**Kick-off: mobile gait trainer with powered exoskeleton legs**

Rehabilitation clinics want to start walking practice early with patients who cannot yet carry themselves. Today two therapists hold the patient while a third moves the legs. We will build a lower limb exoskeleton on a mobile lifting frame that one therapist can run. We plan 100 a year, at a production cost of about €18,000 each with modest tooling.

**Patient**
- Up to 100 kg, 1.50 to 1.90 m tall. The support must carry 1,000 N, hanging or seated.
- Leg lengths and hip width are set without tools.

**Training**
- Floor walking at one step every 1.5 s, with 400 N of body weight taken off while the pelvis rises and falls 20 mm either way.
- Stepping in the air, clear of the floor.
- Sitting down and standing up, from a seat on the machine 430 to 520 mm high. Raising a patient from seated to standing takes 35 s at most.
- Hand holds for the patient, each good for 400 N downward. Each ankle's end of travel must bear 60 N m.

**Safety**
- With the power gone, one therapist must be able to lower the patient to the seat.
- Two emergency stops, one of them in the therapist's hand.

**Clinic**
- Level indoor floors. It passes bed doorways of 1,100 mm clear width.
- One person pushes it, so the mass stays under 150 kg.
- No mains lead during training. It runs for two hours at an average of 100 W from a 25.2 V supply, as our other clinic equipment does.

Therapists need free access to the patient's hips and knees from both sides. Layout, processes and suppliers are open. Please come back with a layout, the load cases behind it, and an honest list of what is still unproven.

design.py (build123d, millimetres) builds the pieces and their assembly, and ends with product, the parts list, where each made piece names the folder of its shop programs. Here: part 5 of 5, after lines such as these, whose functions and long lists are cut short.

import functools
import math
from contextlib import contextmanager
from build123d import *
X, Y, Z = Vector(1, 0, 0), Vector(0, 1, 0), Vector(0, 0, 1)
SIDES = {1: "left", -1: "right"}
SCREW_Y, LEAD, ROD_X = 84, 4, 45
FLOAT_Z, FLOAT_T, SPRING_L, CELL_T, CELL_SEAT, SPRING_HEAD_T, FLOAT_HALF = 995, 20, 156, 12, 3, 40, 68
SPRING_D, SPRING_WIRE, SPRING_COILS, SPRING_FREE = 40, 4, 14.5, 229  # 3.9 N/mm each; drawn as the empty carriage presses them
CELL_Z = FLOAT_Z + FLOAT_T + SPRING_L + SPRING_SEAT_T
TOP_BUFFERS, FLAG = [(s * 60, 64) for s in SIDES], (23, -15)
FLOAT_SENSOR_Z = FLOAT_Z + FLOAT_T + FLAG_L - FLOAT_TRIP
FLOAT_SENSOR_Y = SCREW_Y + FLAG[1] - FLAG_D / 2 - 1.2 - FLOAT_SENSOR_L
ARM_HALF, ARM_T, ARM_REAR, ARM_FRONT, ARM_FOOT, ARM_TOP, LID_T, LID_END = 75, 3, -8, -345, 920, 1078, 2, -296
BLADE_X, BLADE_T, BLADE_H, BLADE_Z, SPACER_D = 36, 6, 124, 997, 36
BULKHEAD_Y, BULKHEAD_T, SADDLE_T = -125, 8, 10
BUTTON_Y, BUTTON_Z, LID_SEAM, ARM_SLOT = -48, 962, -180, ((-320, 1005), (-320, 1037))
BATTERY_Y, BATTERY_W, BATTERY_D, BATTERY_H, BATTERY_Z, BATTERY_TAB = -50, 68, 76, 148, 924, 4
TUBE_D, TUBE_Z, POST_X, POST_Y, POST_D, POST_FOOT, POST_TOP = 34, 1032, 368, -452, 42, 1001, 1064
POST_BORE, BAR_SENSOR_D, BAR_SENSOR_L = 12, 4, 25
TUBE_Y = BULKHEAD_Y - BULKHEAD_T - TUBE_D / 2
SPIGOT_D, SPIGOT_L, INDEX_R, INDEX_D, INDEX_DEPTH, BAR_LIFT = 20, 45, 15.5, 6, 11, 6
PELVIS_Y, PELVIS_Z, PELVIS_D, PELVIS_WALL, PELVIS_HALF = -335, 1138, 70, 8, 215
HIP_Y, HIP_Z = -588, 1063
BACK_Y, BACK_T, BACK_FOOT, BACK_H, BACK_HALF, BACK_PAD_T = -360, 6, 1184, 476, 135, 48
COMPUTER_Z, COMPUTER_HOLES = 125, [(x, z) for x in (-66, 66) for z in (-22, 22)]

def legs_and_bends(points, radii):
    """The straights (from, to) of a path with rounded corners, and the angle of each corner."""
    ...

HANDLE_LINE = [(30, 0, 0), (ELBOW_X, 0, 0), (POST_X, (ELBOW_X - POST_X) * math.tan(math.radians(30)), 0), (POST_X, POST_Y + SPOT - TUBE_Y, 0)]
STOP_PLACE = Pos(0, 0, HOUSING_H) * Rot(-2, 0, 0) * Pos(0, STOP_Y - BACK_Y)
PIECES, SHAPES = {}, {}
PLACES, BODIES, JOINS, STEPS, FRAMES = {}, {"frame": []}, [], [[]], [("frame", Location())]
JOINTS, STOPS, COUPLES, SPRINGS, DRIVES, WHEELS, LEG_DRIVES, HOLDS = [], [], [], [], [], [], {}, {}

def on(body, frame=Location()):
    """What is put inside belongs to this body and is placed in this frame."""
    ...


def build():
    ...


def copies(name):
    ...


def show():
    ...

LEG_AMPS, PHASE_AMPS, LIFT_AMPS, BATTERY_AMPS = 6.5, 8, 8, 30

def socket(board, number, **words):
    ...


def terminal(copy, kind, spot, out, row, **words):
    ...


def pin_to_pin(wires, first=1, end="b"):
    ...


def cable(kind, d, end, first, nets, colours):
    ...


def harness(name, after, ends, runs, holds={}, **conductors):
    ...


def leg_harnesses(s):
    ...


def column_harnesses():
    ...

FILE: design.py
def arm_harnesses():
    power, found, blade_top = "Power board-1", [], BLADE_Z + BLADE_H / 2 + 1.6
    for k, (s, side) in enumerate(SIDES.items(), 1):
        x, channel = s * (BLADE_X + BLADE_T / 2), "AB"[k - 1]
        cell = terminal(f"Load cell-{k}", "lead", (s * ROD_X, SCREW_Y - SPRING_D / 2, CELL_Z + CELL_T / 2), -Y, X)
        tapes = {name: {"by": "tape", "on": f"Blade-{k}", "at": (x, y, blade_top + 0.7 * (s > 0)), "along": Y} for name, y in (("inner tape", 16), ("outer tape", -90))}
        late, tie, over = dict(after="Cable bracket-1", fitted_in_place=True), f"{side} cell tie", (x, BULKHEAD_Y - 10, blade_top + 6)
        ends = {"a": socket(power, 6 + k, **late, keyed="either way round: the two loads are added"), "b": cell}
        runs = [["a", 220, over, "outer tape", 106, "inner tape", 88, tie, 90, (s * 42, 30, CELL_Z - 15), "b"]]
        cables = [cable("4x0.08 screened cable", 3, "b", 1, f"+3V3 GND {channel}_PLUS {channel}_MINUS", "red black green white")]
        if s > 0:  # the float sensor's lead runs with this one
            ends |= {"a float": socket(power, 15, **late), "float": terminal("Float sensor-1", "lead", (FLAG[0], FLOAT_SENSOR_Y, FLOAT_SENSOR_Z), -Y, X)}
            runs += [["a float", 230, over, "outer tape"], [tie, 110, (FLAG[0], 24, CELL_Z), "float"]]
            cables.append({**cable("3x0.08 cable", 2.6, "float", 1, "LOGIC GND FLOAT", "brown blue black"), "from": "a float"})
        found.append(harness(f"{side.title()} load cell lead", "Load cell-2", ends, runs, tapes, cables=cables))
        sensor = terminal(f"Bar sensor-{k}", "lead", (s * POST_X, POST_Y + INDEX_R, POST_TOP - 0.3 - BAR_SENSOR_L), -Z, X)
        bore = [(s * px, TUBE_Y + py, TUBE_Z) for leg in legs_and_bends(HANDLE_LINE, [2 * TUBE_D] * 2)[0] for px, py, _ in leg][:-1]
        found.append(harness(f"{side.title()} bar sensor lead", "Cable bracket-1",
                             {"a": socket(power, 12 + k, fitted_in_place=True, keyed="each lead reaches only its own socket"), "b": sensor},
                             [["a", 700, (s * 10, TUBE_Y - 25, TUBE_Z - 15), (s * 15, TUBE_Y, TUBE_Z), *bore, "b"]],
                             cables=[cable("3x0.08 cable", 2.6, "b", 1, f"LOGIC GND {side.upper()}_BAR", "brown blue black")]))
    pack = terminal("Battery-1", "lead", (20, BATTERY_Y - BATTERY_D / 2, BATTERY_Z + BATTERY_H - 4), -Y, X, pitch=6)
    found.append(harness("Battery feed", "Cable bracket-1", {"a": socket(power, 1), "b": pack}, [["a", 225, (20, BULKHEAD_Y - 10, ARM_TOP - 10), "b"]],
                         wires=pin_to_pin([("GND", "AWG12 silicone black", BATTERY_AMPS), ("BAT", "AWG12 silicone red", BATTERY_AMPS)])))
    button = terminal("Power button-1", "solder", (-64, BUTTON_Y - 11, BUTTON_Z), -Y, X, pitch=3)
    found.append(harness("Power button lead", "Panel nut-1", {"a": socket(power, 6, after="Cable bracket-1"), "b": button},
                         [["a", 90, "button tie", 105, (-66, BULKHEAD_Y, 928), "b"]], wires=pin_to_pin([("BUTTON", "AWG24 red", 1), ("LOGIC", "AWG24 orange", 1)])))
    with on("carriage", Pos(0, BACK_Y, BACK_FOOT) * STOP_PLACE):
        stop = terminal("Emergency stop button-1", "JST XH 4", (0, 0, -32), -Z, X)
    computer = terminal("Computer-1", "JST XH 4", (-10, BACK_Y + 15, BACK_FOOT + COMPUTER_Z - 34), -Z, X)
    logic = [("LOGIC", "AWG24 red", 0.5), ("GND", "AWG24 black", 0.5), ("CANH", "AWG24 yellow", 0.1), ("CANL", "AWG24 green", 0.1)]
    loops = [(net, f"AWG24 {colour}", 0.1) for net, colour in (("LOGIC", "red"), ("LINK1", "white"), ("LOGIC", "red"), ("LINK2", "grey"))]
    found.append(harness("Computer and stop button", "Belt anchor-1", {"a": socket(power, 5), "b": computer, "stop": stop},
                         [{"via": ["a", 135, "arm tie", 152, (0, PELVIS_Y, PELVIS_Z), "bracket tie", 60, "b"], "cover": "twisted"},
                          ["bracket tie", 140, "stop tie", 170, (60, -335, 1380), "stop"]], wires=pin_to_pin(logic) + pin_to_pin(loops, 5, "stop")))
    return found


def harnesses():
    return [*leg_harnesses(1), *leg_harnesses(-1), *column_harnesses(), *arm_harnesses()]


if __name__ == "__main__":
    build()
    assembly = Compound(children=[
        *copies("Cross member"),  # Cross member
        *copies("Nut plate"),  # Nut plate
        *copies("Cross tie"),  # Cross tie
        *copies("Tie cap"),  # Tie cap
        *copies("Base rail"),  # Base rail
        *copies("Rail cheek"),  # Rail cheek
        *copies("Cheek cap"),  # Cheek cap
        *copies("Front cap"),  # Front cap
        *copies("Rear cap"),  # Rear cap
        *copies("Caster pad"),  # Caster pad
        *copies("Threaded boss"),  # Threaded boss
        *copies("Hanger"),  # Hanger
        *copies("Hanger plate"),  # Hanger plate
        *copies("Hanger cap"),  # Hanger cap
        *copies("Pivot boss"),  # Pivot boss
        *copies("Friction washer"),  # Friction washer
        *copies("Seat shell"),  # Seat shell
        *copies("Seat end"),  # Seat end
        *copies("Seat frame"),  # Seat frame
        *copies("Seat hub"),  # Seat hub
        *copies("Seat handle"),  # Seat handle
        *copies("Seat bumper"),  # Seat bumper
        *copies("Seat bush"),  # Seat bush
        *copies("Seat stop pin"),  # Seat stop pin
        *copies("Disc spring"),  # Disc spring
        *copies("Seat pivot"),  # Seat pivot
        *copies("Hub flange"),  # Hub flange
        *copies("Button screw M4x8"),  # Button screw M4x8
        *copies("Latch flange"),  # Latch flange
        *copies("Latch body"),  # Latch body
        *copies("Latch pin"),  # Latch pin
        *copies("Rear tyre"),  # Rear tyre
        *copies("Castor stem"),  # Castor stem
        *copies("Castor body"),  # Castor body
        *copies("Twin wheel"),  # Twin wheel
        *copies("Front tyre"),  # Front tyre
        *copies("Castor fork"),  # Castor fork
        *copies("Front wheel"),  # Front wheel
        *copies("Button screw M6x12"),  # Button screw M6x12
        *copies("Column"),  # Column
        *copies("Front cover"),  # Front cover
        *copies("Button screw M3x6"),  # Button screw M3x6
        *copies("Wall grommet"),  # Wall grommet
        *copies("Therapist loop"),  # Therapist loop
        *copies("Loop plug"),  # Loop plug
        *copies("Button screw M8x20"),  # Button screw M8x20
        *copies("Rail block"),  # Rail block
        *copies("Profile rail"),  # Profile rail
        *copies("Cap screw M5x16"),  # Cap screw M5x16
        *copies("Carriage plate"),  # Carriage plate
        *copies("Blade spacer"),  # Blade spacer
        *copies("Countersunk screw M10x25"),  # Countersunk screw M10x25
        *copies("Blade"),  # Blade
        *copies("Blade dowel"),  # Blade dowel
        *copies("Cap screw M10x25"),  # Cap screw M10x25
        *copies("Tie mount"),  # Tie mount
        *copies("Spring head"),  # Spring head
        *copies("Cap screw M6x25"),  # Cap screw M6x25
        *copies("Float sensor"),  # Float sensor
        *copies("Rod bush"),  # Rod bush
        *copies("Load cell"),  # Load cell
        *copies("Cap screw M5x10"),  # Cap screw M5x10
        *copies("Float plate"),  # Float plate
        *copies("Float rod"),  # Float rod
        *copies("Limit flag"),  # Limit flag
        *copies("Lead nut"),  # Lead nut
        *copies("Safety nut"),  # Safety nut
        *copies("Lead screw"),  # Lead screw
        *copies("Cap screw M4x20"),  # Cap screw M4x20
        *copies("Spring guide"),  # Spring guide
        *copies("Float spring"),  # Float spring
        *copies("Spring seat"),  # Spring seat
        *copies("Rod cap"),  # Rod cap
        *copies("Column head"),  # Column head
        *copies("Head buffer"),  # Head buffer
        *copies("Buffer"),  # Buffer
        *copies("Dead stop"),  # Dead stop
        *copies("Limit sensor"),  # Limit sensor
        *copies("Cap screw M3x10"),  # Cap screw M3x10
        *copies("Cap screw M6x35"),  # Cap screw M6x35
        *copies("Screw bearing outer ring"),  # Screw bearing outer ring
        *copies("Screw bearing inner ring"),  # Screw bearing inner ring
        *copies("Lock nut"),  # Lock nut
        *copies("Nut pin"),  # Nut pin
        *copies("Bearing retainer"),  # Bearing retainer
        *copies("Button screw M6x16"),  # Button screw M6x16
        *copies("Column cap"),  # Column cap
        *copies("Access plug"),  # Access plug
        *copies("Column foot"),  # Column foot
        *copies("Drive chassis"),  # Drive chassis
        *copies("Lift motor"),  # Lift motor
        *copies("Lift motor shaft"),  # Lift motor shaft
        *copies("Coupling"),  # Coupling
        *copies("Stop block"),  # Stop block
        *copies("Button screw M4x12"),  # Button screw M4x12
        *copies("Board spacer"),  # Board spacer
        *copies("Servo board"),  # Servo board
        *copies("Countersunk screw M6x25"),  # Countersunk screw M6x25
        *copies("Cable hood"),  # Cable hood
        *copies("Cord hood"),  # Cord hood
        *copies("Hand control"),  # Hand control
        *copies("Hand stop"),  # Hand stop
        *copies("Left arm wall"),  # Left arm wall
        *copies("Right arm wall"),  # Right arm wall
        *copies("Bulkhead"),  # Bulkhead
        *copies("Saddle"),  # Saddle
        *copies("Handle tube"),  # Handle tube
        *copies("Handle post"),  # Handle post
        *copies("Cross tube"),  # Cross tube
        *copies("Lower guide bar"),  # Lower guide bar
        *copies("Guide bar"),  # Guide bar
        *copies("Back bracket"),  # Back bracket
        *copies("Bar sensor"),  # Bar sensor
        *copies("Post cap"),  # Post cap
        *copies("Button screw M4x20"),  # Button screw M4x20
        *copies("Arm pad"),  # Arm pad
        *copies("Button flange"),  # Button flange
        *copies("Button screw M3x8"),  # Button screw M3x8
        *copies("Power button"),  # Power button
        *copies("Panel nut"),  # Panel nut
        *copies("Cord gland"),  # Cord gland
        *copies("Bus gland"),  # Bus gland
        *copies("Gland nut"),  # Gland nut
        *copies("Battery"),  # Battery
        *copies("Button screw M5x12"),  # Button screw M5x12
        *copies("Power board"),  # Power board
        *copies("Arm front"),  # Arm front
        *copies("Cable bracket"),  # Cable bracket
        *copies("Grommet"),  # Grommet
        *copies("Cable clamp"),  # Cable clamp
        *copies("Button screw M3x25"),  # Button screw M3x25
        *copies("Width slide"),  # Width slide
        *copies("Width nut"),  # Width nut
        *copies("Width screw"),  # Width screw
        *copies("Tube cap"),  # Tube cap
        *copies("Hand wheel"),  # Hand wheel
        *copies("Wheel pin"),  # Wheel pin
        *copies("Left hip carrier"),  # Left hip carrier
        *copies("Tongue shoe"),  # Tongue shoe
        *copies("Cap screw M10x45"),  # Cap screw M10x45
        *copies("Left hip arm"),  # Left hip arm
        *copies("Countersunk screw M8x25"),  # Countersunk screw M8x25
        *copies("Link plate"),  # Link plate
        *copies("Gear case"),  # Gear case
        *copies("Gear output"),  # Gear output
        *copies("Encoder rod"),  # Encoder rod
        *copies("Output magnet"),  # Output magnet
        *copies("Rotor shaft"),  # Rotor shaft
        *copies("Rotor"),  # Rotor
        *copies("Inner motor bearing inner ring"),  # Inner motor bearing inner ring
        *copies("Inner motor bearing outer ring"),  # Inner motor bearing outer ring
        *copies("Outer motor bearing inner ring"),  # Outer motor bearing inner ring
        *copies("Outer motor bearing outer ring"),  # Outer motor bearing outer ring
        *copies("Bearing plate"),  # Bearing plate
        *copies("Wave generator"),  # Wave generator
        *copies("Rotor magnet"),  # Rotor magnet
        *copies("Motor housing"),  # Motor housing
        *copies("Stator"),  # Stator
        *copies("Cap screw M4x40"),  # Cap screw M4x40
        *copies("Encoder"),  # Encoder
        *copies("Cap screw M3x12"),  # Cap screw M3x12
        *copies("Link sleeve"),  # Link sleeve
        *copies("Clamp collar"),  # Clamp collar
        *copies("Button screw M4x25"),  # Button screw M4x25
        *copies("Cam washer"),  # Cam washer
        *copies("Cam lever"),  # Cam lever
        *copies("Cam barrel"),  # Cam barrel
        *copies("Draw bolt"),  # Draw bolt
        *copies("Left thigh slider"),  # Left thigh slider
        *copies("Cap screw M4x10"),  # Cap screw M4x10
        *copies("Pointer"),  # Pointer
        *copies("Shank slider"),  # Shank slider
        *copies("Ankle bush"),  # Ankle bush
        *copies("Toe spring"),  # Toe spring
        *copies("Heel spring"),  # Heel spring
        *copies("Left stirrup"),  # Left stirrup
        *copies("Spring peg"),  # Spring peg
        *copies("Ankle stop pin"),  # Ankle stop pin
        *copies("Ankle liner"),  # Ankle liner
        *copies("Peg roller"),  # Peg roller
        *copies("Ankle pivot"),  # Ankle pivot
        *copies("Ankle nut"),  # Ankle nut
        *copies("Foot plate"),  # Foot plate
        *copies("Countersunk screw M4x10"),  # Countersunk screw M4x10
        *copies("Narrow buckle"),  # Narrow buckle
        *copies("Toe strap"),  # Toe strap
        *copies("Sole"),  # Sole
        *copies("Heel cup"),  # Heel cup
        *copies("Countersunk screw M4x8"),  # Countersunk screw M4x8
        *copies("Ankle buckle"),  # Ankle buckle
        *copies("Ankle strap"),  # Ankle strap
        *copies("Instep strap"),  # Instep strap
        *copies("Right hip carrier"),  # Right hip carrier
        *copies("Right hip arm"),  # Right hip arm
        *copies("Right thigh slider"),  # Right thigh slider
        *copies("Right stirrup"),  # Right stirrup
        *copies("Left leg cover"),  # Left leg cover
        *copies("Scale window"),  # Scale window
        *copies("Port plug"),  # Port plug
        *copies("Tapping screw 2.9x13"),  # Tapping screw 2.9x13
        *copies("Cuff bracket"),  # Cuff bracket
        *copies("Button screw M5x16"),  # Button screw M5x16
        *copies("Thigh shell"),  # Thigh shell
        *copies("Countersunk screw M4x20"),  # Countersunk screw M4x20
        *copies("Hand nut"),  # Hand nut
        *copies("Thigh wrap"),  # Thigh wrap
        *copies("Thigh pad"),  # Thigh pad
        *copies("Wide buckle"),  # Wide buckle
        *copies("Thigh strap"),  # Thigh strap
        *copies("Calf shell"),  # Calf shell
        *copies("Calf wrap"),  # Calf wrap
        *copies("Calf pad"),  # Calf pad
        *copies("Calf strap"),  # Calf strap
        *copies("Right leg cover"),  # Right leg cover
        *copies("Back plate"),  # Back plate
        *copies("Button screw M6x14"),  # Button screw M6x14
        *copies("Computer"),  # Computer
        *copies("Back pad"),  # Back pad
        *copies("Pad cover"),  # Pad cover
        *copies("Trunk belt"),  # Trunk belt
        *copies("Belt lining"),  # Belt lining
        *copies("Belt strap"),  # Belt strap
        *copies("Belt anchor"),  # Belt anchor
        *copies("Buckle tab"),  # Buckle tab
        *copies("Shoulder strap"),  # Shoulder strap
        *copies("Strap clamp"),  # Strap clamp
        *copies("Chest tab"),  # Chest tab
        *copies("Chest strap"),  # Chest strap
        *copies("Harness buckle"),  # Harness buckle
        *copies("Pelvic belt"),  # Pelvic belt
        *copies("Sling anchor"),  # Sling anchor
        *copies("Countersunk screw M6x16"),  # Countersunk screw M6x16
        *copies("Sling pin"),  # Sling pin
        *copies("Sling riser"),  # Sling riser
        *copies("Leg loop"),  # Leg loop
        *copies("Loop pad"),  # Loop pad
        *copies("Arm lid"),  # Arm lid
        *copies("Battery lid"),  # Battery lid
        *copies("Back housing"),  # Back housing
        *copies("Emergency stop button"),  # Emergency stop button
        *copies("Rear cover"),  # Rear cover
        *copies("Crank clip"),  # Crank clip
        *copies("Lowering crank"),  # Lowering crank
        *copies("Tablet holder"),  # Tablet holder
        *copies("Tablet"),  # Tablet
        *copies("Swing stop pin"),  # Swing stop pin
        *copies("Index pin"),  # Index pin
        *copies("Handle swivel"),  # Handle swivel
        *copies("Bar socket"),  # Bar socket
        *copies("Handlebar"),  # Handlebar
        *copies("Grip"),  # Grip
        *copies("Bar plug"),  # Bar plug
        *copies("Clamp knob"),  # Clamp knob
    ])
    product = {
        "name": "Lower limb rehabilitation exoskeleton on a mobile lifting frame",
        "yearly": 100,
        "pieces": PIECES,
        "bodies": BODIES,
        "joins": JOINS,
        "joints": JOINTS,
        "stops": STOPS,
        "couples": COUPLES,
        "springs": SPRINGS,
        "drives": DRIVES,
        "slings": [["Pelvic belt-1", "left hip arm", "right hip arm"]],
        "tools": [{"on": "Leg loop-1", "at": [0, HIP_Y, HIP_Z - 95], "payload_kg": 100}],
        "rolls": {"along": [0, -1, 0], "wheels": WHEELS},
        "order": STEPS[0],
        "harnesses": harnesses(),
        "show": show(),
        "carries": [{"on": ["Sling pin-1", "Sling pin-2"], "newtons": 1000}],
        "spec": {"grams": 112000,
                 "volts": 25.2, "watts": 100, "run_hours": 2,
                 "loads": [{"on": "Handlebar-1", "newtons": 400, "way": -Z}, {"joint": "seat", "newton_metres": 190},
                           {"joint": "left ankle", "newton_metres": 60}]},
    }
